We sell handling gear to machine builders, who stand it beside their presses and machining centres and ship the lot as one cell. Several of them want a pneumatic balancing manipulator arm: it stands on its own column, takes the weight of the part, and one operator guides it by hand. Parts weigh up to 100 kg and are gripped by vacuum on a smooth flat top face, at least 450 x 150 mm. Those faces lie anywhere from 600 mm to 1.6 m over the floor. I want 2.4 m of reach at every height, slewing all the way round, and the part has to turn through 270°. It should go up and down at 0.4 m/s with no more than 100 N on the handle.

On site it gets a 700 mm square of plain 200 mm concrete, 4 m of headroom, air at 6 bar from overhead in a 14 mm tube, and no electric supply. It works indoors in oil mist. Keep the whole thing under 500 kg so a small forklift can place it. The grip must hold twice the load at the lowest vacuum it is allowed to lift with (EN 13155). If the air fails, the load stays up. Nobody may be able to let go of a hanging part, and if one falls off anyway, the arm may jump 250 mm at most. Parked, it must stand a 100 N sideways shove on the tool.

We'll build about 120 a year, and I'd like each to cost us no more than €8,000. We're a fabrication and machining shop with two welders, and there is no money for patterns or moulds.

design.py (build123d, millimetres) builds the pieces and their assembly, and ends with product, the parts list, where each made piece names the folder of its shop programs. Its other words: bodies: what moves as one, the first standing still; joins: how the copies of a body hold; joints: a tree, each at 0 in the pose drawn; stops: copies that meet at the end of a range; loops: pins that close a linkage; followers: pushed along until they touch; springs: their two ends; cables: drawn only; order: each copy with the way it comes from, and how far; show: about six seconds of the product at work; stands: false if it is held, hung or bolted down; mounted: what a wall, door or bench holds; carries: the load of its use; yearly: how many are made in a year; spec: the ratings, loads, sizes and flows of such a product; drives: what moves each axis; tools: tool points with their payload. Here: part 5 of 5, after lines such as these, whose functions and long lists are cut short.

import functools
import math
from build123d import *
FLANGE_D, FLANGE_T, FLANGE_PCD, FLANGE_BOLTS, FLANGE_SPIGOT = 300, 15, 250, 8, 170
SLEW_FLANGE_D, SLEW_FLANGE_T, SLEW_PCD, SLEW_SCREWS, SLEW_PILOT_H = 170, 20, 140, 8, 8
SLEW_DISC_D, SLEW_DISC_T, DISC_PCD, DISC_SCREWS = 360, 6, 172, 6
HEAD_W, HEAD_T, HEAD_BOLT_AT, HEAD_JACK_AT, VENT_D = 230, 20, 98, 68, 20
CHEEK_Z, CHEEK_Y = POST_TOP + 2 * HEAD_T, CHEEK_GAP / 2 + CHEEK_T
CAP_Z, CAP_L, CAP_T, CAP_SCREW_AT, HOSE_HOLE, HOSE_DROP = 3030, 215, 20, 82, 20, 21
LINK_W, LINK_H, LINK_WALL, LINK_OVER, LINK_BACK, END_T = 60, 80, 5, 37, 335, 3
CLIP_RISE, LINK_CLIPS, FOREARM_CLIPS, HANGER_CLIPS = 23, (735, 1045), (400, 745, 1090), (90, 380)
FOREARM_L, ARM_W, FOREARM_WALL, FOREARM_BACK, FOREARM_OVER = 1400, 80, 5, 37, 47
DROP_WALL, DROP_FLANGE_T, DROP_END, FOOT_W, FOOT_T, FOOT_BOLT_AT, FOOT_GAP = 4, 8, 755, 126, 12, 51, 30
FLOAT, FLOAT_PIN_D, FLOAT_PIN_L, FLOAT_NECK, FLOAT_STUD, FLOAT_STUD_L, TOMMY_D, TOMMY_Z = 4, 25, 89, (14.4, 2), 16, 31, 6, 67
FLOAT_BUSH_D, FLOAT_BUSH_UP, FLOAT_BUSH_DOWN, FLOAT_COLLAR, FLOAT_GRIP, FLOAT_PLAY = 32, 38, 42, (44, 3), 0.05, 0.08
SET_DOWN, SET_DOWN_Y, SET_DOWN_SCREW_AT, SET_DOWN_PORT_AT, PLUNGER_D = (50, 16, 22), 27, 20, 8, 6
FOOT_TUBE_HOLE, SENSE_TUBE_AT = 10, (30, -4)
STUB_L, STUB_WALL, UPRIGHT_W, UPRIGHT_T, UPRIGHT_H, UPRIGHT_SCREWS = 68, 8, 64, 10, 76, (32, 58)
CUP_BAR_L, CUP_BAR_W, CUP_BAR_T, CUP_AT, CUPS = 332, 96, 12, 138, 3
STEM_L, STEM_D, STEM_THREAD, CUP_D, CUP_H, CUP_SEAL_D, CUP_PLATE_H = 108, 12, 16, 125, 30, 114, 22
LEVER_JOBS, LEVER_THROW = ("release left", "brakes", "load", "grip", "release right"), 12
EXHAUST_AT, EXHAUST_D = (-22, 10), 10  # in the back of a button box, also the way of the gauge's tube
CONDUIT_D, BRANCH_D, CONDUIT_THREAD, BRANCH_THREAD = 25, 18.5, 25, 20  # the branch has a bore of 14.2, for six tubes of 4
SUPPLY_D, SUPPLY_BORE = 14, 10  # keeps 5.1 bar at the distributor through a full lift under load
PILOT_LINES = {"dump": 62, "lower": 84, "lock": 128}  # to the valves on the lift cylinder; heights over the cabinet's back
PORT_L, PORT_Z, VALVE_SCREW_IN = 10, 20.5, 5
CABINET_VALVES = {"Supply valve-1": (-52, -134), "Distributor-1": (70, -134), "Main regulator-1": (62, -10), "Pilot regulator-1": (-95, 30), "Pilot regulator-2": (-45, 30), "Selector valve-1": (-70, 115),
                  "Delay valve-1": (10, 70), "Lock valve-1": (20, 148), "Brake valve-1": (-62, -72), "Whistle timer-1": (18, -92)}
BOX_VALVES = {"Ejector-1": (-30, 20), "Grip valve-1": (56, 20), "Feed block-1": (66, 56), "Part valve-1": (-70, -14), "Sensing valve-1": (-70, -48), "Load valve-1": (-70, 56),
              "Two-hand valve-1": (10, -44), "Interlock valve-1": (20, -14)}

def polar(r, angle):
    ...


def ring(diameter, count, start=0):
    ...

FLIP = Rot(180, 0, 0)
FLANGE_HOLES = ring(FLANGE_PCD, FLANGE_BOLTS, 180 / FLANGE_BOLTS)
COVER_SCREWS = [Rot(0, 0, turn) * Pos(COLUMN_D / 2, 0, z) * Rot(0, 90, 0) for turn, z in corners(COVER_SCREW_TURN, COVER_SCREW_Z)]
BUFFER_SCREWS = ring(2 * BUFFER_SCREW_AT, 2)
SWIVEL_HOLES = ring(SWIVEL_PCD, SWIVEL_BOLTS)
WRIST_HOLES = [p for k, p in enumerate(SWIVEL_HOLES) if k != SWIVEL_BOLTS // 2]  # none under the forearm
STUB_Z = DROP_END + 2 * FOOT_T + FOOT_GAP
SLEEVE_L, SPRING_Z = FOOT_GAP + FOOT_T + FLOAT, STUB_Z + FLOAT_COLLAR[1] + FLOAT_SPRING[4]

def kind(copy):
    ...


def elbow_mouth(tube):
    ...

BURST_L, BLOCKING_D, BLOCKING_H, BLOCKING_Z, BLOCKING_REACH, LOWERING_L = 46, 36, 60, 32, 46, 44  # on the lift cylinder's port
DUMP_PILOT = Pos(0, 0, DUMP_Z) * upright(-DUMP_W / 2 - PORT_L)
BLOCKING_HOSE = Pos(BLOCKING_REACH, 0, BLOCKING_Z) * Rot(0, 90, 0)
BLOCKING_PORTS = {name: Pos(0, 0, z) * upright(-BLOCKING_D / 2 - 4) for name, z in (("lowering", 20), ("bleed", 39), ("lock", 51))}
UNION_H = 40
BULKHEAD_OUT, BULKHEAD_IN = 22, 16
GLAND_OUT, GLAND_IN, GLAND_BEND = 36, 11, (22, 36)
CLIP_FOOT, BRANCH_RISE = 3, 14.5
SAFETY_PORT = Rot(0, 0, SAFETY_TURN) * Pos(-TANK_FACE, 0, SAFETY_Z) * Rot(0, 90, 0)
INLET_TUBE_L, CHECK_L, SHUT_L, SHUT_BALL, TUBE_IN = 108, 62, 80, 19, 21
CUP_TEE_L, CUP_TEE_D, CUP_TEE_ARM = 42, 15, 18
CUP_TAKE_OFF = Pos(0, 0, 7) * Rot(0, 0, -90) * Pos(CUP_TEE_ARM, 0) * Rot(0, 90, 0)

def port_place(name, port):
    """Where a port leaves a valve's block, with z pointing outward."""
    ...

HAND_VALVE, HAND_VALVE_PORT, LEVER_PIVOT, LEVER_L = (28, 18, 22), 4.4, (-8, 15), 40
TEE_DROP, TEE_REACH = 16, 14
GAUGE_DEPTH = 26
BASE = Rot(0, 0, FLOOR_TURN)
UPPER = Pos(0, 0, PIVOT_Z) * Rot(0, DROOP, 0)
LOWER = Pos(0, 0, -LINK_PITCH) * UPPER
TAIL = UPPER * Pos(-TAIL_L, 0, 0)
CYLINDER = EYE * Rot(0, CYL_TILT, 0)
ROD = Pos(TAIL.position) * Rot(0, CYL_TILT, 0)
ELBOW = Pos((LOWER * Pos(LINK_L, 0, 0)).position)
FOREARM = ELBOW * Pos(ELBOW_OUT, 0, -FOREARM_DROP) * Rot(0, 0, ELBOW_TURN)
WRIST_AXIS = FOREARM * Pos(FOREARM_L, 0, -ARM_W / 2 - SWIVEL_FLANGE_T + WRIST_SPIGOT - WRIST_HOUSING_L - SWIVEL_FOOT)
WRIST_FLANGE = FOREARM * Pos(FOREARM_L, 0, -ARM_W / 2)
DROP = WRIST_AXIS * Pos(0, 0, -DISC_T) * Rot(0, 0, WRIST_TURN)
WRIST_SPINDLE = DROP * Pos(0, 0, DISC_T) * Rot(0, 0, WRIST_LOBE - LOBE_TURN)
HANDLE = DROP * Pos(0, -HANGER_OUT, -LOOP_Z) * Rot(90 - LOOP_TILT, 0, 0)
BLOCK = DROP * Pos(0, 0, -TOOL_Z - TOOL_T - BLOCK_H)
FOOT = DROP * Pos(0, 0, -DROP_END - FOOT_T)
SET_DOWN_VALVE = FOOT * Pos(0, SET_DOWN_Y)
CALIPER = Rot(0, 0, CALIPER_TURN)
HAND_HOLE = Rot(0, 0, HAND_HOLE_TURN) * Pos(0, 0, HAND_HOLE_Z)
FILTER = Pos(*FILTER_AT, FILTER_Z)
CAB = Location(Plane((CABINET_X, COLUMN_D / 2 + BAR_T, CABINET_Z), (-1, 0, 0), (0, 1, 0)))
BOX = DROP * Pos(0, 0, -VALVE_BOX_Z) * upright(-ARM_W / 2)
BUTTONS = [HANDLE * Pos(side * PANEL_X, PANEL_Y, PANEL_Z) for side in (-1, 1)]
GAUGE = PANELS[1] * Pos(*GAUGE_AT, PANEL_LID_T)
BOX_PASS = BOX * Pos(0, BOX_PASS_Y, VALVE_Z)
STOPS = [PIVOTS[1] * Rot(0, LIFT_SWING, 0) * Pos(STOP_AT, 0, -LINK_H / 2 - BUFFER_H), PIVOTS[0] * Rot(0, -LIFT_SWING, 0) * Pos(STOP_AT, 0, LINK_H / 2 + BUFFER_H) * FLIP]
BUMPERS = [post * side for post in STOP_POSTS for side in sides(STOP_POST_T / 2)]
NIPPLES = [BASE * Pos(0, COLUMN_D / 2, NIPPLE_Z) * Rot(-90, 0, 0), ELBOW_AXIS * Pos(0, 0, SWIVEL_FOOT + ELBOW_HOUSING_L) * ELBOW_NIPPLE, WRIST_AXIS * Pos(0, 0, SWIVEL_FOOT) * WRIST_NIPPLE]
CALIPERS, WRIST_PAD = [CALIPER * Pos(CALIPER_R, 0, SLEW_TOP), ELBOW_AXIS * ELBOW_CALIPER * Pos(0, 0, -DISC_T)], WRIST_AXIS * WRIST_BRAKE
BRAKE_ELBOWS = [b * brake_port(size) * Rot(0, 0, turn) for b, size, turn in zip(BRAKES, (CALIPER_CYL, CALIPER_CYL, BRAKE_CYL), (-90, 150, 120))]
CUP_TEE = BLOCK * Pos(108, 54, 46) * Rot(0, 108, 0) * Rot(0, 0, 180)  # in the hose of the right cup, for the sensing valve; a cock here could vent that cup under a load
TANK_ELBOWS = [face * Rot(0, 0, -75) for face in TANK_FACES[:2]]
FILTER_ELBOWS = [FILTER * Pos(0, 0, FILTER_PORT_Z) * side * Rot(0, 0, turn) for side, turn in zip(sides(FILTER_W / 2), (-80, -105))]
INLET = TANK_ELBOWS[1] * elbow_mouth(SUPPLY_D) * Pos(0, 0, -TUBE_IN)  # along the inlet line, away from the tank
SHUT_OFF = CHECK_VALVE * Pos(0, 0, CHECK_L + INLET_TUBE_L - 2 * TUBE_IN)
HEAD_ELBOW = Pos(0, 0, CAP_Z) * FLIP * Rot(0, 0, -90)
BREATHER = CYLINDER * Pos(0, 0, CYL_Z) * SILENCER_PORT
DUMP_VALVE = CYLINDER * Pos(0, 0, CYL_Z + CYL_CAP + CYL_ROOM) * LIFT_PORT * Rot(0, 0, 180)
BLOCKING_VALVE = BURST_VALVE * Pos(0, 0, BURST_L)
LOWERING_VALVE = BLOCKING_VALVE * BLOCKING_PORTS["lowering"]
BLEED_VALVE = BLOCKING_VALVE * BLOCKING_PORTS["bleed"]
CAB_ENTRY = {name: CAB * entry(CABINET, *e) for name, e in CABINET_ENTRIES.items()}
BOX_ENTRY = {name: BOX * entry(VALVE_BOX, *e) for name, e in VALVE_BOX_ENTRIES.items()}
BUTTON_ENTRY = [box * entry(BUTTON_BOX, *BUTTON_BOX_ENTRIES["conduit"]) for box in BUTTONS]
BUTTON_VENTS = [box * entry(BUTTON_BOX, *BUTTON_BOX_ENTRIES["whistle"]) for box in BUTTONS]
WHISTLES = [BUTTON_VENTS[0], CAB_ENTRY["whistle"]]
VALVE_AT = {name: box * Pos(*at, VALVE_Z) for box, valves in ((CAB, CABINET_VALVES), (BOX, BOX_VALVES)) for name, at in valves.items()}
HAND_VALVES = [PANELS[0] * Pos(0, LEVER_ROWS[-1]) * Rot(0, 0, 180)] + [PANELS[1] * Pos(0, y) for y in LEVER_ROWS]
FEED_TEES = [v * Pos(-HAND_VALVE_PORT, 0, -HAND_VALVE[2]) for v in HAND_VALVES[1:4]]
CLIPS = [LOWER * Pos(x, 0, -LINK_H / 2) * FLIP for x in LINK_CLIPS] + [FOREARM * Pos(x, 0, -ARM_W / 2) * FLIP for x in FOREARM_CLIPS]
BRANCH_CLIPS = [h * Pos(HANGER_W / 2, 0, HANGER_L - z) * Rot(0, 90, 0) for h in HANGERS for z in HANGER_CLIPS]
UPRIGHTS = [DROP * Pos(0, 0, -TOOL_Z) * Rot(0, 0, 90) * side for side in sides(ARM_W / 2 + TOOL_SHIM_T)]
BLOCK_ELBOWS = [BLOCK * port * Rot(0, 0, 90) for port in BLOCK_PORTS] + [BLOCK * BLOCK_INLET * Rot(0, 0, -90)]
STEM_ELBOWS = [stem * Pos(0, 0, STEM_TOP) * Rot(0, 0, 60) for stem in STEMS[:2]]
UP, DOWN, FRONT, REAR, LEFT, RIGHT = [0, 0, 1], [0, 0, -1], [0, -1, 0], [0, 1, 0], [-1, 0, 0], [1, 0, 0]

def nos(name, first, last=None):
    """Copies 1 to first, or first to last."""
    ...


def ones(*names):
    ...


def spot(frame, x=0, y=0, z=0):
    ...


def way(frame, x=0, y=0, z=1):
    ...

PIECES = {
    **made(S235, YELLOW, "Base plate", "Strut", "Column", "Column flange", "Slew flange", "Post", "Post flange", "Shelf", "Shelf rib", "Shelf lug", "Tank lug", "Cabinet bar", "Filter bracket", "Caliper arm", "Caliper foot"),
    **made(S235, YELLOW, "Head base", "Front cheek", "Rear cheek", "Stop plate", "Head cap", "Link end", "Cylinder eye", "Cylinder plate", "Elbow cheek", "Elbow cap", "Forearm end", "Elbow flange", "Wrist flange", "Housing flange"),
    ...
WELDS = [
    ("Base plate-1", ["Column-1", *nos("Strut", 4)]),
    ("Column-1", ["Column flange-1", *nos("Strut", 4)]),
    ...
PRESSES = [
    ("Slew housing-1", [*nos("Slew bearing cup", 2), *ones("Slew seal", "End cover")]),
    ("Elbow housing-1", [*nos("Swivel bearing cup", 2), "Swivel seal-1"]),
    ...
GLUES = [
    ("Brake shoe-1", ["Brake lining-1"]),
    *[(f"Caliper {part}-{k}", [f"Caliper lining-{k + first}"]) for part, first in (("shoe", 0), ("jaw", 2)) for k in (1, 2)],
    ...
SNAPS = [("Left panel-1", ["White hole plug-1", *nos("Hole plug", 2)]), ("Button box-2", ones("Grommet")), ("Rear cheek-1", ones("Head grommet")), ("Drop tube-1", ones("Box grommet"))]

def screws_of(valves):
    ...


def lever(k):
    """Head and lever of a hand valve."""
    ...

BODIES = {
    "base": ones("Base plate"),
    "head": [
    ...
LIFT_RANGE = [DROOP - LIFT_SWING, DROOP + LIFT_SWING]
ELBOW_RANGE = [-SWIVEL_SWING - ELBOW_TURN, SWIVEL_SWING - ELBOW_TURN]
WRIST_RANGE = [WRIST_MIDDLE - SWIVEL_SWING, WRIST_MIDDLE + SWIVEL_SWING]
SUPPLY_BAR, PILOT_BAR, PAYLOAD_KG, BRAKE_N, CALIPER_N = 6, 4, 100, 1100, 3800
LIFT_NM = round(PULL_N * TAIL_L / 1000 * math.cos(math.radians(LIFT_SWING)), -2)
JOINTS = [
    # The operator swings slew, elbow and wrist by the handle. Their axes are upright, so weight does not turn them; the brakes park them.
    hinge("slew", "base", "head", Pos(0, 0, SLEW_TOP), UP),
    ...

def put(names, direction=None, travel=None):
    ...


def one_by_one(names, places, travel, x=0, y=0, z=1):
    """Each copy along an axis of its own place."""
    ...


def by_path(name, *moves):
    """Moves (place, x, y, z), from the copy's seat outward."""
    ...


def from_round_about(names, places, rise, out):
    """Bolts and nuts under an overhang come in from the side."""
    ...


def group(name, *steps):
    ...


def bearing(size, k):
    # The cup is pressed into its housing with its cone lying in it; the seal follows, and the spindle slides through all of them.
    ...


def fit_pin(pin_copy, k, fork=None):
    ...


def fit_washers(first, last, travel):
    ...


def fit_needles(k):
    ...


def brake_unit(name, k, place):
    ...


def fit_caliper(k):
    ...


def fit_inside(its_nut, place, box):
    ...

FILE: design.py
def fit_entry(fitting, its_nut, place, box):
    return [put(fitting, way(place), 40), fit_inside(its_nut, place, box)]


def fit_under_loop(fitting, its_nut, place, thread=BULKHEAD_IN):
    return [by_path(fitting, (place, 0, 0, thread + 1), (HANDLE, 0, 0, -60)), fit_inside(its_nut, place, HANDLE)]


def fit_clinch_nuts(first, last, box):
    return [by_path(name, (box, 0, 0, -8), (box, 0, 30 if k < (last - first + 1) / 2 else -30, 0), (box, 0, 0, 40)) for k, name in enumerate(nos("Clinch nut", first, last))]


LINK_WAY, DROP_FRONT, DROP_RIGHT, DROP_LEFT = way(UPPER, 1, 0, 0), way(DROP, 0, -1, 0), way(DROP, 1, 0, 0), way(DROP, -1, 0, 0)
# Each weldment is welded, machined and coated before anything is fitted to it; here its pieces stand in the same list
ORDER = [
    # column
    put("Base plate-1"), put("Column-1", UP, 50), *[put(name, way(BASE * Rot(0, 0, 45 + 90 * k), 1, 0, 1), 100) for k, name in enumerate(nos("Strut", 4))], put("Column flange-1", UP, 50),
    put(nos("Anchor", 8), UP, 80), put(nos("Anchor washer", 8), UP, 60), put(nos("Anchor nut", 8), UP, 60), put(nos("Levelling screw", 4), UP, 40),
    # slewing unit and post
    group("slewing unit", put("Slew housing-1"), put("Slew flange-1", DOWN, 40), put("Grease nipple-1", way(BASE, 0, 1, 0), 20), put(bearing("Slew", 1), UP, 70), put(bearing("Slew", 2), DOWN, 90), put("Slew seal-1", UP, 30),
          put("Slew disc-1", UP, 20), put(nos("Disc screw", DISC_SCREWS), UP, 30)),
    group("post", put("Post-1"), put("Post foot-1", DOWN, 70), put("Post flange-1", UP, 30), put("Shelf-1", LEFT, 60), put("Shelf rib-1", [-1, 0, -1], 60), put(nos("Shelf lug", 2), UP, 30), put("Tank lug-1", FRONT, 30),
          put(nos("Cabinet bar", 2), REAR, 30), put("Filter bracket-1", RIGHT, 40), put("Caliper arm-1", way(CALIPER, 1, 0, 0), 40),
          put("Slew spindle-1", DOWN, 60), put(nos("Spindle screw", SLEW_SCREWS), UP, 960), put("@slewing unit", DOWN, 240), put("Slew nut-1", DOWN, 70), put("End cover-1", DOWN, 30), put("Nut plug-1", way(BASE, 0, 1, 0), 20),
          put("Post cover-1", way(HAND_HOLE, 1, 0, 0), 40), *one_by_one(nos("Cover screw", 4), [HAND_HOLE * p for p in COVER_SCREWS], 20)),
    put("@post", UP, 40), *from_round_about(nos("Column bolt", FLANGE_BOLTS), [BASE * p for p in FLANGE_HOLES], 60, 400), *from_round_about(nos("Column nut", FLANGE_BOLTS), [BASE * p for p in FLANGE_HOLES], -30, 400),
    *fit_caliper(1),
    # head
    group("head", put("Head base-1"), put("Rear cheek-1", UP, 30), put(nos("Stop plate", 2), FRONT, 30), put("Front cheek-1", FRONT, 30), *one_by_one(nos("Lift buffer", 2), STOPS, 20),
          *one_by_one(nos("Buffer screw", 4), [stop for stop in STOPS for _ in BUFFER_SCREWS], 50), put("Head grommet-1", REAR, 25)),
    put("@head", UP, 30), put(nos("Head bolt", 4), UP, 70), *from_round_about(nos("Head nut", 4), ring(HEAD_W, 4, 225), -30, 400), put(nos("Jack screw", 4), UP, 30),
    # parallelogram
    group("lower link", put("Lower link-1"), put(["Link boss-2", "Link boss-4"], FRONT, 110), put("Link end-3", way(LOWER, -1, 0, 0), 20), put("Link end-4", LINK_WAY, 20), *fit_needles(2), *fit_needles(4),
          put(nos("Conduit clip", 2), way(CLIPS[0]), 20), put(nos("Clip screw", 2), way(CLIPS[0]), 60)),
    group("upper link", put("Upper link-1"), put(["Link boss-1", "Link boss-3"], FRONT, 110), put("Link end-1", way(UPPER, -1, 0, 0), 20), put("Link end-2", LINK_WAY, 20), put("Tail plate-1", FRONT, 40), put("Tail plate-2", REAR, 40),
          *fit_needles(1), *fit_needles(3)),
    put("@lower link", LINK_WAY, 250), *fit_washers(3, 4, 160), *fit_pin("Link pin-2", 2, 2),
    put("@upper link", LINK_WAY, 700), *fit_washers(1, 2, 160), *fit_pin("Link pin-1", 1, 1),
    group("head cap", put("Head cap-1"), put("Rotary union-1", UP, 20), put("Head elbow-1", DOWN, 20)), put("@head cap", UP, 90), put(nos("Cap screw", 3), FRONT, 40), put(nos("Cap screw", 4, 6), REAR, 40),
    group("elbow", put("Elbow housing-1"), put("Elbow cheek-1", FRONT, 30), put("Elbow cheek-2", REAR, 30), put("Elbow bracket-1", REAR, 30), put("Stop post-1", DOWN, 30),
          put("Elbow spacer-1", LEFT, 100), put("Spacer screw-1", FRONT, 40), put("Spacer screw-2", REAR, 40), *one_by_one(nos("Bumper", 2), BUMPERS[:2], 15),
          put(bearing("Swivel", 1), DOWN, 50), put(bearing("Swivel", 2), UP, 50), put("Swivel seal-1", DOWN, 30)),
    put("@elbow", LINK_WAY, 200), *fit_washers(5, 8, 120), *fit_pin("Link pin-3", 3, 3), *fit_pin("Link pin-4", 4, 4),
    # lift cylinder
    group("lift cylinder", put([*ones("Cylinder rear cap", "Cylinder barrel", "Cylinder front cap", "Piston rod", "Piston seal"), *nos("Tie rod", 4)]), put("Rod nut-1", way(ROD), 90), put(ones("Rod end", "Rod end ball"), way(ROD), 70),
          put("Surge valve-1", way(BREATHER), 40), put("Silencer-1", way(BREATHER), 20), put("Dump valve-1", REAR, 20), put("Burst valve-1", REAR, 20), put("Blocking valve-1", REAR, 20), put("Lowering valve-1", way(LOWERING_VALVE), 20), put(ones("Bleed valve", "Bleed rod"), way(BLEED_VALVE), 20),
          group("cylinder foot", put("Cylinder plate-1"), put("Cylinder eye-1", way(CYLINDER, z=-1), 20), put(ones("Eye bearing cup", "Eye bearing cage"), FRONT, 40)), put("@cylinder foot", way(CYLINDER, z=-1), 30), put(nos("Cylinder screw", 4), way(CYLINDER, z=-1), 50)),
    put("@lift cylinder", LEFT, 250), *fit_washers(9, 10, 120), *fit_pin("Eye pin-1", 6, 5), put(nos("Tail spacer", 2), UP, 100), *fit_pin("Tail pin-1", 5),
    # forearm and wrist
    group("forearm", put("Forearm-1"), put("Forearm end-1", way(FOREARM, -1, 0, 0), 20), put("Forearm end-2", way(FOREARM, 1, 0, 0), 20), put("Elbow flange-1", UP, 20), put("Wrist flange-1", DOWN, 20),
          put(nos("Conduit clip", 3, 5), DOWN, 20), put(nos("Clip screw", 3, 5), DOWN, 60), put("Swivel disc-1", UP, 20), put("Elbow spindle-1", UP, 30), put([*nos("Elbow bolt", 5), "Elbow screw-1"], UP, 60), put(nos("Elbow nut", 5), DOWN, 100)),
    put("@forearm", DOWN, 180), put("Swivel nut-1", UP, 40), put("Elbow cap-1", UP, 30), put(nos("Elbow cap screw", 4), UP, 40), put("Grease nipple-2", UP, 20), *fit_caliper(2),
    brake_unit("Brake", 1, 3), group("wrist brake", put("@brake 3"), put("Shoe guide-1", DOWN, 40)),
    group("wrist", put("Wrist housing-1"), put("Housing flange-1", UP, 30), put("Wrist bracket-1", way(WRIST_AXIS, 0, 1, 0), 80), put("Wrist stop post-1", DOWN, 30), *one_by_one(nos("Bumper", 3, 4), BUMPERS[2:], 15), put("Grease nipple-3", way(NIPPLES[2]), 20),
          put(bearing("Swivel", 3), DOWN, 50), put(bearing("Swivel", 4), UP, 50), put("Swivel seal-2", DOWN, 30), put("Wrist spindle-1", DOWN, 130), put("Swivel nut-2", UP, 30)),
    put("@wrist", DOWN, 40), *one_by_one(nos("Wrist nut", 5), [WRIST_FLANGE * p for p in WRIST_HOLES], 15, 1, 0, 0), put(nos("Wrist bolt", 5), UP, 50),
    # drop tube and tool
    group("drop tube", put("Drop tube-1"), put("Drop flange-1", UP, 20), put("Foot plate-1", DOWN, 20), put("Swivel disc-2", UP, 20)),
    put("@drop tube", DOWN, 30), *one_by_one(nos("Drop nut", 6), [WRIST_SPINDLE * p for p in SWIVEL_HOLES], 12), *from_round_about(nos("Drop bolt", 6), [WRIST_SPINDLE * p for p in SWIVEL_HOLES], -50, 200),
    put("@wrist brake", way(WRIST_PAD, 1, 0, 0), 100), put(nos("Wrist brake screw", 4), UP, 80),  # with air on, so that its shoe is lifted
    put("Float pin-1", DOWN, 30), put(ones("Set-down valve", "Set-down plunger"), DOWN, 20), put(nos("Set-down screw", 2), DOWN, 40), put(nos("Foot bolt", 4), UP, 90), put(nos("Foot sleeve", 4), DOWN, 75),
    group("tool stub", put("Float plate-1"), put("Tool stub-1", DOWN, 20), put("Float bush-1", DOWN, 120)), put("@tool stub", DOWN, 130), put(nos("Foot washer", 4), DOWN, 70), put(nos("Tool nut", 4), DOWN, 70),
    put("Float spring-1", DOWN, 80), put("Spring washer-1", DOWN, 40), put("Spring nut-1", DOWN, 40),
    group("tool", put("Tool plate-1"), put(nos("Tool upright", 2), UP, 20),
          group("vacuum block", put("Vacuum block-1"), put("Block seal-1", UP, 10), *one_by_one(nos("Vacuum elbow", 3), BLOCK_ELBOWS, 15)), put("@vacuum block", DOWN, 20), put(nos("Block screw", 4), UP, 100),
          put("Cup bar-1", DOWN, 20), put(nos("Cup bar screw", 4), DOWN, 40), put(nos("Cup stem", CUPS), DOWN, 40), put(nos("Stem nut", 2), UP, 25), put(nos("Vacuum elbow", 4, 5), UP, 15),
          *[put([f"Cup plate-{k}", f"Suction cup-{k}"], DOWN, 20) for k in range(1, CUPS + 1)]),
    put("@tool", DOWN, 80), put(nos("Tool shim", 2), DROP_FRONT, 80), put("Cup tee-1", way(DROP, 0, 1, 0), 60), *one_by_one(nos("Upright screw", 4), [u for u in UPRIGHTS for _ in UPRIGHT_SCREWS], 30),
    # handle
    group("left panel", put("Left panel-1"), put("Hand valve-1", way(HANDLE, z=-1), 20), put(lever(0), way(HANDLE), 20), put(["White hole plug-1", *nos("Hole plug", 2)], way(HANDLE), 15), put(nos("Legend plate", 4), way(HANDLE), 10)),
    group("right panel", put("Right panel-1"), put(nos("Hand valve", 2, 5), way(HANDLE, z=-1), 20), *[put(lever(k), way(HANDLE), 20) for k in range(1, 5)], put(nos("Feed tee", 3), way(HANDLE, z=-1), 15),
          put(ones("Gauge case", "Gauge bezel", "Gauge dial", "Gauge pointer"), way(HANDLE), 40), put("Gauge ring-1", way(HANDLE, z=-1), 40), put(nos("Legend plate", 5, 8), way(HANDLE), 10)),
    group("handle", put("Loop half-1"), put("Loop half-2", DROP_RIGHT, 20), put(nos("Hanger", 2), UP, 20), put(nos("Hanger arm", 2), UP, 20), put(["Hanger end-1", "Hanger end-3"], DROP_FRONT, 20), put(["Hanger end-2", "Hanger end-4"], way(DROP, 0, 1, 0), 20),
          put(nos("Clamp plate", 2), UP, 100), put(nos("Box stay", 2), way(HANDLE, 0, -1, 0), 20), put(nos("Button box", 2), way(HANDLE), 80), put("Grommet-1", way(HANDLE, z=-1), 15),
          *fit_clinch_nuts(13, 16, BUTTONS[0]), *fit_clinch_nuts(17, 20, BUTTONS[1]), *[step for k in (1, 2) for step in fit_under_loop(f"Branch gland-{k}", f"Branch gland nut-{k + 2}", BUTTON_ENTRY[k - 1], GLAND_IN)],
          *fit_under_loop("Whistle-1", "Whistle nut-1", BUTTON_VENTS[0]), *fit_under_loop("Box silencer-1", "Box silencer nut-1", BUTTON_VENTS[1]), put("@left panel", way(HANDLE), 50), put("@right panel", way(HANDLE), 50), put(nos("Lid screw", 13, 20), way(HANDLE), 30), *one_by_one(nos("Branch clip", 4), BRANCH_CLIPS, 20), *one_by_one(nos("Branch clip screw", 4), BRANCH_CLIPS, 40)),
    put("@handle", DROP_FRONT, 200), put(nos("Clamp bolt", 4), DROP_RIGHT, 120), put(nos("Clamp nut", 4), DROP_LEFT, 30),
    # valve box, cabinet and air supply
    group("valve box", put("Valve box-1"), *fit_clinch_nuts(7, 12, BOX), put("Valve box plate-1", way(BOX), 100),
          *fit_entry("Angle gland-1", "Branch gland nut-1", BOX_ENTRY["left"], BOX), *fit_entry("Angle gland-2", "Branch gland nut-2", BOX_ENTRY["right"], BOX),
          *fit_entry("Conduit gland-2", "Conduit gland nut-2", BOX_ENTRY["conduit"], BOX), *fit_entry("Vacuum bulkhead-1", "Vacuum bulkhead nut-1", BOX_ENTRY["vacuum"], BOX),
          put(list(BOX_VALVES), way(BOX), 100), put(screws_of(BOX_VALVES), way(BOX), 110)),
    put("@valve box", DROP_FRONT, 40), put(nos("Box screw", 4), way(BOX), 110), put("Box grommet-1", way(BOX), 110), put("Valve box lid-1", way(BOX), 20), put(nos("Lid screw", 7, 12), way(BOX), 20),
    group("cabinet", put("Cabinet-1"), *fit_clinch_nuts(1, 6, CAB), put("Cabinet plate-1", REAR, 160),
          *fit_entry("Supply bulkhead-1", "Supply bulkhead nut-1", CAB_ENTRY["supply"], CAB), *fit_entry("Lift bulkhead-1", "Lift bulkhead nut-1", CAB_ENTRY["cylinder"], CAB),
          *fit_entry("Brake bulkhead-1", "Brake bulkhead nut-1", CAB_ENTRY["brake"], CAB), *fit_entry("Conduit gland-1", "Conduit gland nut-1", CAB_ENTRY["conduit"], CAB),
          *[step for k, line in enumerate(PILOT_LINES, 1) for step in fit_entry(f"Pilot bulkhead-{k}", f"Pilot bulkhead nut-{k}", CAB_ENTRY[line], CAB)], *fit_entry("Whistle-2", "Whistle nut-2", WHISTLES[1], CAB),
          put(list(CABINET_VALVES), REAR, 160), put(screws_of(CABINET_VALVES), REAR, 160)),
    put("@cabinet", REAR, 40), put(nos("Cabinet screw", 4), REAR, 170), put("Cabinet lid-1", REAR, 20), put(nos("Lid screw", 6), REAR, 20),
    group("tank", put("Air tank-1"), put("Safety valve-1", way(SAFETY_PORT), 20), put(["Tank plug-1", *nos("Supply elbow", 2)], FRONT, 20), put(ones("Drain valve", "Drain handle"), DOWN, 20)), put("@tank", FRONT, 160), put(nos("Tank screw", 2), RIGHT, 40),
    put("Inlet tube-1", way(INLET), 30), put("Check valve-1", way(INLET), 30), put("Inlet tube-2", way(INLET), 30), put(ones("Shut-off valve", "Shut-off handle"), way(INLET), 30),
    group("filter", put(ones("Filter regulator", "Filter bowl")), put("Supply elbow-3", FRONT, 20), put("Supply elbow-4", REAR, 20)), by_path("@filter", (FILTER, 0, 0, -60), (FILTER, 300, 0, 0)), put("Filter nut-1", UP, 50),
]

BLUE_HOSE, BLACK_HOSE, PALE_HOSE, CONDUIT = "#2a2fd0 plastic", "black rubber", "#c8cad2 plastic", "#1c2024 plastic"


def hose(d, finish, body, *stations):
    """A name among the stations changes the body; a frame gives its own direction, along z; a bare point follows its neighbours."""
    marks = []
    for station in stations:
        if isinstance(station, str):
            body = station
        else:
            marks.append((body, station.position, Vector(way(station))) if isinstance(station, Location) else (body, Vector(*station), None))
    through = []
    for k, (on, point, direction) in enumerate(marks):
        if direction is None:
            before, after = point - marks[max(k - 1, 0)][1], marks[min(k + 1, len(marks) - 1)][1] - point
            direction = before * after.length**2 + after * before.length**2 if before.length and after.length else before + after
        through.append([on, [round(v, 2) for v in point], [round(v, 4) for v in direction.normalized()]])
    return {"d": d, "finish": finish, "through": through}


def points(frame, *places):
    return [spot(frame, *place) for place in places]


def mouth(elbow, tube):
    return elbow * elbow_mouth(tube) * Pos(0, 0, -3)


def port(copy, name):
    return VALVE_AT[copy] * port_place(kind(copy), name) * Pos(0, 0, PORT_L - 1)


def in_clip(clip, rise):
    return clip * Pos(0, 0, rise) * Rot(0, 90, 0)


def outer(place, length):
    return place * Pos(0, 0, length - 2)


def inner(place, length=GLAND_IN - 6, core=None, pitch=4.2):
    """A fitting's inner mouth, pointing into its box; the tubes of a conduit lie round its middle."""
    return place * Pos(*(polar(pitch, 60 * core) if core is not None else (0, 0)), -length) * FLIP


def under_hand_valve(k, side):
    return HAND_VALVES[k] * Pos(side * HAND_VALVE_PORT, 0, 1 - HAND_VALVE[2]) * FLIP


def from_hand_valve(k, side, radius):
    """A port under the valve, and the end of the bend toward the box's gland."""
    start = under_hand_valve(k, side)
    return start, Pos(start.position - HANDLE.position) * HANDLE * Pos(0, radius, -radius) * Rot(-90, 0, 0)


def into_drop_tube(x, y):
    """Through the valve box's grommet, and round the bend behind it."""
    return BOX_PASS * Pos(x, y, 12) * FLIP, BOX_PASS * Pos(x, y, -18) * FLIP, BOX_PASS * Pos(x, y - 25, -43) * Rot(90, 0, 0)


def in_tee(k, side):
    return FEED_TEES[k] * Pos(0, side * (TEE_REACH - 1), -TEE_DROP) * Rot(-90 * side, 0, 0)


def pilot(body, start, *rest, finish=BLUE_HOSE):
    return hose(4, finish, body, start, *rest[:-1], rest[-1] * FLIP)


def arch(body, start, end, radius=14):
    """A pilot tube between two ports that face the same way."""
    up = Vector(way(start))
    span = end.position - start.position
    across = (span - up * span.dot(up)).normalized()
    step = span.dot(up)
    rise = max(step, 0) + radius
    first, second = start.position + up * rise + across * (radius + max(step, 0) / 3), end.position + up * (rise - step) - across * (radius + max(-step, 0) / 3)
    tops = [first, second] if (second - first).dot(across) > 4 else [(first + second) / 2]
    return pilot(body, start, *[Location(Plane(top, z_dir=across)) for top in tops], end)


def main_line(body, start, *rest, d=SUPPLY_D, finish=BLACK_HOSE):
    return hose(d, finish, body, start, *rest[:-1], rest[-1] * FLIP)


ARM_CLIPS = [in_clip(clip, CLIP_RISE) for clip in CLIPS]
CYLINDER_PILOTS = [DUMP_VALVE * DUMP_PILOT, LOWERING_VALVE * Pos(0, 0, LOWERING_L), BLOCKING_VALVE * BLOCKING_PORTS["lock"]]
MAIN_IN, LEFT_IN, RIGHT_IN = BOX_ENTRY["conduit"], BOX_ENTRY["left"], BOX_ENTRY["right"]
BOX_LINKS = [("Grip valve", "feed", "Feed block", "in"), ("Feed block", "sensing", "Sensing valve", "in"), ("Ejector", "part", "Part valve", "pilot"), ("Sensing valve", "good", "Load valve", "good"),
             ("Sensing valve", "weak", "Part valve", "in"), ("Part valve", "warn", "Interlock valve", "warn"), ("Two-hand valve", "out", "Interlock valve", "hands"),
             ("Interlock valve", "reset", "Grip valve", "reset"), ("Interlock valve", "blow", "Ejector", "blow")]
CABLES = [
    # supply: ceiling, rotary union, the spare length in a loop beside the column, shut-off valve
    main_line("base", (-546, 0, 3361), (-280, 0, 3280), (-125, 0, 3208), (-42, 0, 3160), "head", outer(Pos(0, 0, CAP_Z + CAP_T), UNION_H), finish=BLUE_HOSE),
    main_line("head", mouth(HEAD_ELBOW, SUPPLY_D), Pos(0, CHEEK_Y, CAP_Z - HOSE_DROP) * Rot(-90, 0, 0), (-8, 138, 2950), (-45, 150, 2700), (-92, 130, 2430), (-102, 72, 2310), (-112, 62, 1980), (-137, 95, 1680), (-135, 160, 1480), (-115, 165, 1313), (30, 175, 520),
              (128, 115, 335), (205, 30, 300), (250, -50, 420), (250, -150, 730), (225, -220, 1020), (210, -280, 1385), (160, -318, 1610), outer(SHUT_OFF, SHUT_L), finish=BLUE_HOSE),
    # tank, filter regulator, cabinet, lift cylinder
    main_line("head", mouth(TANK_ELBOWS[0], SUPPLY_D), (62, -345, 2120), (122, -290, 2055), (152, -170, 2075), mouth(FILTER_ELBOWS[0], SUPPLY_D)),
    main_line("head", mouth(FILTER_ELBOWS[1], SUPPLY_D), (165, 20, 2100), (240, 10, 2025), (300, 70, 1982), (240, 133, 1968), outer(CAB_ENTRY["supply"], BULKHEAD_OUT)),
    main_line("head", outer(CAB_ENTRY["cylinder"], BULKHEAD_OUT), (-280, 160, 2240), "cylinder", (-400, 215, 2186), (-500, 232, 2198), (-540, 238, 2268), (-490, 238, 2341), outer(BLOCKING_VALVE * BLOCKING_HOSE, -1), d=16),
    *[pilot("head", outer(CAB_ENTRY[line], BULKHEAD_OUT), (-262, 110 + height, 2262), "cylinder", (-318, place.position.Y + 8, 2250 if line == "dump" else 2232), place * Pos(0, 0, 28) * FLIP, outer(place, 0), finish=BLACK_HOSE)
      for (line, height), place in zip(PILOT_LINES.items(), CYLINDER_PILOTS)],  # behind the lift hose
    # conduit: cabinet, lower link, forearm, valve box; corrugated, good for a radius of 45; its first loop, 1560 long, has 250 to spare at the top of the lift
    main_line("head", outer(CAB_ENTRY["conduit"], GLAND_OUT), (-10, 210, 1720), (12, 295, 1600), (105, 395, 1555), (215, 365, 1610), (310, 205, 1805), "lower link", (383, 70, 2065), (459, 15, 2215), *ARM_CLIPS[:2],
              "elbow bracket", (1025, 0, 1900), (1160, 5, 1840), "forearm", spot(FOREARM, 0, 0, -ARM_W / 2 - 45), *ARM_CLIPS[2:], *points(WRIST_AXIS, (-230, 5, 54), (-188, 35, -44)),
              "drop tube", *points(DROP, (-104, 82, -152), (-12, 83, -237), (94, 32, -280), (168, 6, -272), (227, -73, -197), (210, -90, -172)), outer(MAIN_IN, GLAND_OUT), d=CONDUIT_D, finish=CONDUIT),
    # branch conduits down the hangers
    *[main_line("drop tube", gland_at * Pos(GLAND_BEND[1] - 2, 0, GLAND_BEND[0]) * Rot(0, 90, 0), *points(DROP, (side * 135, -160, -350), (side * 104, -290, -372)), *[in_clip(clip, BRANCH_RISE) for clip in clips],
                spot(DROP, side * 106, -330, -880), outer(box_gland, GLAND_OUT), d=BRANCH_D, finish=CONDUIT)
      for side, gland_at, clips, box_gland in ((-1, LEFT_IN, BRANCH_CLIPS[:2], BUTTON_ENTRY[0]), (1, RIGHT_IN, BRANCH_CLIPS[2:], BUTTON_ENTRY[1]))],
    # vacuum: valve box, block, cups
    main_line("drop tube", outer(BOX_ENTRY["vacuum"], BULKHEAD_OUT), *points(DROP, (-186, -57, -205), (-158, -38, -289), (-110, -10, -400), (-62, 0, -560), (-66, 10, -690), (-115, 50, -810)), "tool", spot(DROP, -100, 80, -905), mouth(BLOCK_ELBOWS[2], 8), d=8),
    main_line("tool", mouth(BLOCK_ELBOWS[0], 8), spot(BLOCK, 71, 45, 58), outer(CUP_TEE * FLIP, CUP_TEE_L / 2), d=8, finish=PALE_HOSE),
    main_line("tool", outer(CUP_TEE, CUP_TEE_L / 2), spot(BLOCK, 148, 43, 33), mouth(STEM_ELBOWS[0], 8), d=8, finish=PALE_HOSE),
    main_line("tool", mouth(BLOCK_ELBOWS[1], 8), *points(BLOCK, (-98, -67, 58), (-145, -61, 40)), mouth(STEM_ELBOWS[1], 8), d=8, finish=PALE_HOSE),
    # brakes; the hoses of the elbow and the wrist leave the conduit through its slit
    main_line("head", outer(CAB_ENTRY["brake"], BULKHEAD_OUT), (42, 165, 1730), "slew caliper", mouth(BRAKE_ELBOWS[0], 6), d=6),
    hose(6, BLACK_HOSE, "elbow caliper", mouth(BRAKE_ELBOWS[1], 6), "elbow bracket", (1422, 182, 2022), (1470, 205, 2005), (1500, 250, 2018), (1473, 295, 2060), (1425, 305, 2086), (1290, 262, 2095), (1130, 130, 2085), "lower link", spot(LOWER, LINK_CLIPS[1] + 130, 62, -25), spot(LOWER, LINK_CLIPS[1] + 30, 16, -LINK_H / 2 - CLIP_RISE)),
    hose(6, BLACK_HOSE, "forearm", mouth(BRAKE_ELBOWS[2], 6), *points(WRIST_AXIS, (-48, 190, -4), (-110, 186, -62), (-215, 125, -55)), spot(FOREARM, FOREARM_CLIPS[2] + 30, 16, -ARM_W / 2 - CLIP_RISE - 6)),
    # in the cabinet
    main_line("head", inner(CAB_ENTRY["supply"], BULKHEAD_IN), port("Supply valve-1", "in")),
    main_line("head", port("Supply valve-1", "out"), port("Distributor-1", "in")),
    main_line("head", port("Distributor-1", "out"), port("Main regulator-1", "in")),
    main_line("head", port("Main regulator-1", "out"), *points(CAB, (63, 118, 29), (71, 132, 29)), inner(CAB_ENTRY["cylinder"], BULKHEAD_IN), d=16),
    main_line("head", port("Supply valve-1", "reserve"), *points(CAB, (-48, -140, 79), (-24, -154, 88)), inner(CAB_ENTRY["conduit"], core=3, pitch=6.5), d=8),
    arch("head", port("Supply valve-1", "whistle"), port("Whistle timer-1", "in")),
    pilot("head", port("Whistle timer-1", "out"), inner(CAB_ENTRY["whistle"], BULKHEAD_IN)),
    pilot("head", port("Distributor-1", "a"), spot(CAB, -36, -57, 46), port("Pilot regulator-1", "in")),
    pilot("head", port("Distributor-1", "b"), port("Pilot regulator-2", "in")),
    pilot("head", port("Pilot regulator-1", "out"), port("Selector valve-1", "a")),
    pilot("head", port("Pilot regulator-2", "out"), port("Selector valve-1", "b")),
    pilot("head", port("Selector valve-1", "out"), spot(CAB, 3, 82, 86), port("Main regulator-1", "pilot")),
    pilot("head", inner(CAB_ENTRY["conduit"], core=5.8, pitch=8), spot(CAB, 3, 8, 72), port("Delay valve-1", "in")),
    pilot("head", port("Delay valve-1", "dump"), inner(CAB_ENTRY["dump"], BULKHEAD_IN)),
    arch("head", port("Delay valve-1", "out"), port("Lock valve-1", "empty")),
    pilot("head", inner(CAB_ENTRY["conduit"], core=1.1, pitch=8), spot(CAB, 20, 60, 92), inner(CAB_ENTRY["lower"], BULKHEAD_IN)),
    pilot("head", inner(CAB_ENTRY["conduit"], core=0.4, pitch=8), spot(CAB, 24, 105, 82), port("Lock valve-1", "load")),
    pilot("head", port("Lock valve-1", "selector"), spot(CAB, -20, 140, 65), port("Selector valve-1", "pilot")),
    pilot("head", port("Lock valve-1", "lock"), spot(CAB, 58, 152, 108), inner(CAB_ENTRY["lock"], BULKHEAD_IN)),
    main_line("head", port("Distributor-1", "brakes"), port("Brake valve-1", "in"), d=6),
    pilot("head", inner(CAB_ENTRY["conduit"], core=1.8, pitch=8), port("Brake valve-1", "pilot")),
    pilot("head", port("Brake valve-1", "run"), *points(CAB, (-80, -30, 92), (-12, 108, 96)), port("Lock valve-1", "run")),
    main_line("head", port("Brake valve-1", "slew"), inner(CAB_ENTRY["brake"], BULKHEAD_IN), d=6),
    main_line("head", port("Brake valve-1", "elbow"), inner(CAB_ENTRY["conduit"], core=4.2, pitch=7.5), d=6),
    main_line("head", port("Brake valve-1", "wrist"), inner(CAB_ENTRY["conduit"], core=5.05, pitch=7.5), d=6),
    # in the valve box
    main_line("drop tube", inner(MAIN_IN, core=4.5, pitch=6), *points(BOX, (69, 26, 72), (61, 24, 67)), port("Grip valve-1", "in"), d=8),
    main_line("drop tube", port("Grip valve-1", "out"), *points(BOX, (19, 20, 75), (-4, 20, 81), (-22, 20, 72)), port("Ejector-1", "in"), d=8),
    main_line("drop tube", port("Ejector-1", "vacuum"), inner(BOX_ENTRY["vacuum"], BULKHEAD_IN - 2), d=8),
    *[arch("drop tube", port(f"{a}-1", out), port(f"{b}-1", into)) for a, out, b, into in BOX_LINKS],
    pilot("drop tube", port("Ejector-1", "gauge"), inner(RIGHT_IN, core=5)),
    pilot("drop tube", port("Feed block-1", "right"), spot(BOX, 88, 0, 72), inner(RIGHT_IN, core=3)),
    pilot("drop tube", port("Feed block-1", "left"), spot(BOX, -30, -10, 78), inner(LEFT_IN, core=3)),
    pilot("drop tube", inner(RIGHT_IN, core=4), port("Grip valve-1", "set")),
    pilot("drop tube", inner(RIGHT_IN, core=2), port("Interlock valve-1", "run")),
    pilot("drop tube", inner(RIGHT_IN, core=0), spot(BOX, -10, -10, 84), port("Load valve-1", "in")),
    pilot("drop tube", inner(LEFT_IN, core=1), port("Two-hand valve-1", "a")),
    pilot("drop tube", inner(RIGHT_IN, core=1), port("Two-hand valve-1", "b")),
    pilot("drop tube", port("Part valve-1", "whistle"), inner(LEFT_IN, core=5)),
    *[pilot("drop tube", port(f"{name}-1", out), inner(MAIN_IN, core=core, pitch=7)) for name, out, core in (("Interlock valve", "through", 0), ("Interlock valve", "lower", 0.9), ("Part valve", "empty", 1.8), ("Load valve", "out", 2.7))],
    # down the inside of the drop tube, to the set-down valve and the cup tee
    *[pilot("drop tube", port(f"{name}-1", out), *into_drop_tube(x, y), SET_DOWN_VALVE * Pos(side * SET_DOWN_PORT_AT, 0, FOOT_T - 1)) for name, out, x, y, side in (("Feed block", "float", 4, 2, 1), ("Interlock valve", "free", 0, -4, -1))],
    pilot("drop tube", port("Sensing valve-1", "pilot"), *points(BOX, (-62, -26, 76), (-18, 36, 70)), *into_drop_tube(-4, 2), FOOT * Pos(*SENSE_TUBE_AT, 1) * FLIP, FOOT * Pos(32, 12, -FOOT_GAP / 2) * Rot(-90, 0, 0), FOOT * Pos(33, 62, -FOOT_GAP / 2) * Rot(-90, 0, 0),
          *points(FOOT, (28, 92, -45), (20, 98, -120)), "tool", *points(BLOCK, (42, 100, 72), (92, 104, 47)), outer(CUP_TEE * CUP_TAKE_OFF, 0), finish=PALE_HOSE),
    # in the button boxes: a feed from valve to valve, and a signal from each
    *[pilot("drop tube", under_hand_valve(0, side), inner(BUTTON_ENTRY[0], core=core)) for side, core in ((1, 3), (-1, 0))],
    pilot("drop tube", inner(BUTTON_ENTRY[0], core=4.5), inner(WHISTLES[0], BULKHEAD_IN)),
    pilot("drop tube", inner(BUTTON_ENTRY[1], core=3), in_tee(0, 1)),
    *[pilot("drop tube", in_tee(k, -1), in_tee(k + 1, 1)) for k in (0, 1)],
    pilot("drop tube", in_tee(2, -1), spot(BUTTONS[1], -HAND_VALVE_PORT, -50, 25), under_hand_valve(4, -1)),
    pilot("drop tube", under_hand_valve(1, 1), spot(BUTTONS[1], 4, 59, 28), inner(BUTTON_ENTRY[1], core=5.2)),
    *[pilot("drop tube", *from_hand_valve(k, 1, radius), inner(BUTTON_ENTRY[1], core=core)) for k, radius, core in ((2, 17, 0), (3, 22, 0.8), (4, 27, 1.5))],
    pilot("drop tube", GAUGE * Pos(0, 0, -GAUGE_DEPTH - 5) * FLIP, spot(BUTTONS[1], -52, 34, -26), BUTTONS[1] * Pos(*EXHAUST_AT, 2.5), *points(BUTTONS[1], (-18, 30, 27), (-7, 63, 27)), inner(BUTTON_ENTRY[1], core=4.45)),
]

SPEC = {
    "grams": 400000,
    "loads": [{"in": "Air tank-1", "bar": 9}],
    "flows": [
        {"of": "air", "bar": SUPPLY_BAR, "in": spot(SHUT_OFF, z=SHUT_L - 4), "out": spot(mouth(TANK_ELBOWS[0], SUPPLY_D)), "open": {"shut-off": -90}, "shut": {"shut-off": 0}, "bore": 8},
        {"of": "air", "bar": SUPPLY_BAR, "in": spot(mouth(FILTER_ELBOWS[0], SUPPLY_D)), "out": spot(mouth(FILTER_ELBOWS[1], SUPPLY_D)), "bore": 8},
    ],
}

product = {
    "name": "Pneumatic balancing manipulator, 100 kg",
    "yearly": 120,
    "pieces": PIECES,
    "bodies": BODIES,
    "joins": [[a, b, how] for how, pairs in (("weld", WELDS), ("press", PRESSES), ("glue", GLUES), ("snap", SNAPS)) for a, others in pairs for b in others],
    "joints": JOINTS,
    "loops": [{"between": ["lower link", "elbow bracket"], "at": spot(ELBOW), "axis": REAR}, {"between": ["rod", "upper link"], "at": spot(TAIL), "axis": REAR}],
    "stops": [
        {"joint": "lift", "at": LIFT_RANGE[0], "between": ["Lower link-1", "Lift buffer-1"]},
        {"joint": "lift", "at": LIFT_RANGE[1], "between": ["Upper link-1", "Lift buffer-2"]},
        {"joint": "float", "at": 0, "between": ["Float plate-1", "Foot sleeve-1"]},
        {"joint": "float", "at": FLOAT, "between": ["Float plate-1", "Foot washer-1"]},
        *[{"joint": name, "at": end, "between": [f"Swivel disc-{k}", f"Bumper-{2 * k - i}"]} for k, (name, ends) in enumerate((("elbow", ELBOW_RANGE), ("wrist", WRIST_RANGE)), 1) for i, end in enumerate(ends)],
    ],
    "springs": [{"copy": "Float spring-1", "from": ["drop tube", spot(DROP, z=-SPRING_Z)], "to": ["tool", spot(DROP, z=-STUB_Z - FLOAT_COLLAR[1])]}],
    "followers": [{"joint": "set-down", "between": ["Set-down plunger-1", "Float plate-1"], "toward": 1}],
    "drives": [
        {"joint": "lift", "by": ones("Cylinder barrel", "Piston rod"), "rated": LIFT_NM, "peak": LIFT_NM, "speed": 18, "brake": True},  # the brake is the air that the blocking valve shuts in, at the cylinder's port
        # The springs give the brakes' force; air lifts them.
        *[{"joint": f"{name} brake", "by": [f"Caliper cylinder-{k}", f"Caliper rod-{k}"], "rated": CALIPER_N, "peak": CALIPER_N, "speed": 50} for k, name in enumerate(("slew", "elbow"), 1)],
        {"joint": "wrist brake", "by": ones("Brake cylinder", "Brake rod"), "rated": BRAKE_N, "peak": BRAKE_N, "speed": 50},
    ],
    # The three cups hold 2140 N at -0.7 bar, where the lift is cut off: 2.2 times 100 kg. They stand in a row, so a full load is gripped at its middle.
    "tools": [{"on": "Cup bar-1", "at": spot(BLOCK, z=-CUP_BAR_T - STEM_L - CUP_PLATE_H - CUP_H), "payload_kg": PAYLOAD_KG}],
    "carries": [{"on": nos("Cup plate", CUPS), "newtons": 981}],
    # There is no electric supply. The one rail is shop air of 6 to 8 bar; a full lift under load takes 44 normal litres:
    # ceiling - rotary union - shut-off valve - check valve - tank with safety valve and drain - filter regulator (6 bar) - supply valve - distributor.
    # Lift: distributor - main regulator - 16 mm hose - blocking, burst and dump valves, all on the port - rod side: 0.4 m/s for 100 N at the handle.
    # Balance: two pilot regulators (empty 1.35 bar, loaded 2.4 bar) - selector valve - pilot of the main regulator.
    # Reserve: inlet of the supply valve - conduit, 8 mm - grip valve - air-saving ejector - block - three cups; the grip lever sets the grip valve.
    #   The feed block takes the reserve to the levers, the sensing valve and the set-down valve.
    # GOOD: the sensing valve, from -0.75 bar until the vacuum falls to -0.7. It reads the right cup's hose.
    # CARRY: load lever and GOOD - load valve - conduit - lock valve and selector valve. Nothing latches it.
    # WARN: not GOOD, and over -0.2 bar at the part valve - the handle's whistle and the interlock valve.
    # EMPTY: not GOOD, and no vacuum at the part valve - conduit - dump valve at once, and delay valve - lock valve after 2 s.
    # FREE: the set-down valve, while less than about 3 kg hang on the cups. An arm that lies on its buffer doesn't give it.
    # RUN: brake lever, open at rest - interlock valve - conduit - brake valve - lock valve and three brakes, whose springs apply them when it is vented.
    #   At a friction of 0.4 they hold 490 N m at the slew, 370 at the elbow and 55 at the wrist: 170, 260 and 150 N at the tool or the handle.
    # LOWER: RUN, not FREE, and (both release levers or WARN) - conduit - lowering valve: 0.1 m/s until the part stands. The brake lever stops it.
    # Release: both release levers - two-hand valve, and FREE - the interlock valve resets the grip valve and blows the cups off.
    # A lost part: the blocking valve shuts, the dump valve vents to 1.5 bar within 0.15 s, and the surge valve shuts the air in under the piston.
    #   The arm rises 190 at most, at under 0.8 m/s.
    # Under 4.5 bar the supply valve vents the distributor and whistles for a minute: all four axes lock, and the tank is kept for the reserve.
    # For service: shut off, open the drain, and hold the bleed rod down until the arm lies on its buffer. The same rod sets a stranded load down.
    # The tubes in a conduit are drawn only where they come out of it
    "cables": CABLES,
    "order": ORDER,
    "show": [
        {"move": {"shut-off": -90, "lift": -2}, "seconds": 0.4},
        {"move": {"grip": LEVER_THROW}, "seconds": 0.2},
        {"move": {"grip": 0, "load": LEVER_THROW}, "seconds": 0.2},
        {"move": {"float": FLOAT}, "seconds": 0.1},
        {"move": {"lift": 48}, "seconds": 1.2},
        {"move": {"slew": 70, "elbow": 120, "wrist": 90}, "seconds": 1.5},
        {"move": {"lift": 10}, "seconds": 0.8},
        {"move": {"load": 0, "release left": LEVER_THROW, "release right": LEVER_THROW}, "seconds": 0.2},
        {"move": {"float": 0}, "seconds": 0.1},
        {"move": {"release left": 0, "release right": 0, "slew": 0, "elbow": 0, "wrist": 0, "lift": 0}, "seconds": 1.3},
    ],
    "stands": False,
    "mounted": ["Base plate-1", *nos("Anchor", 8)],
    "spec": SPEC,
}
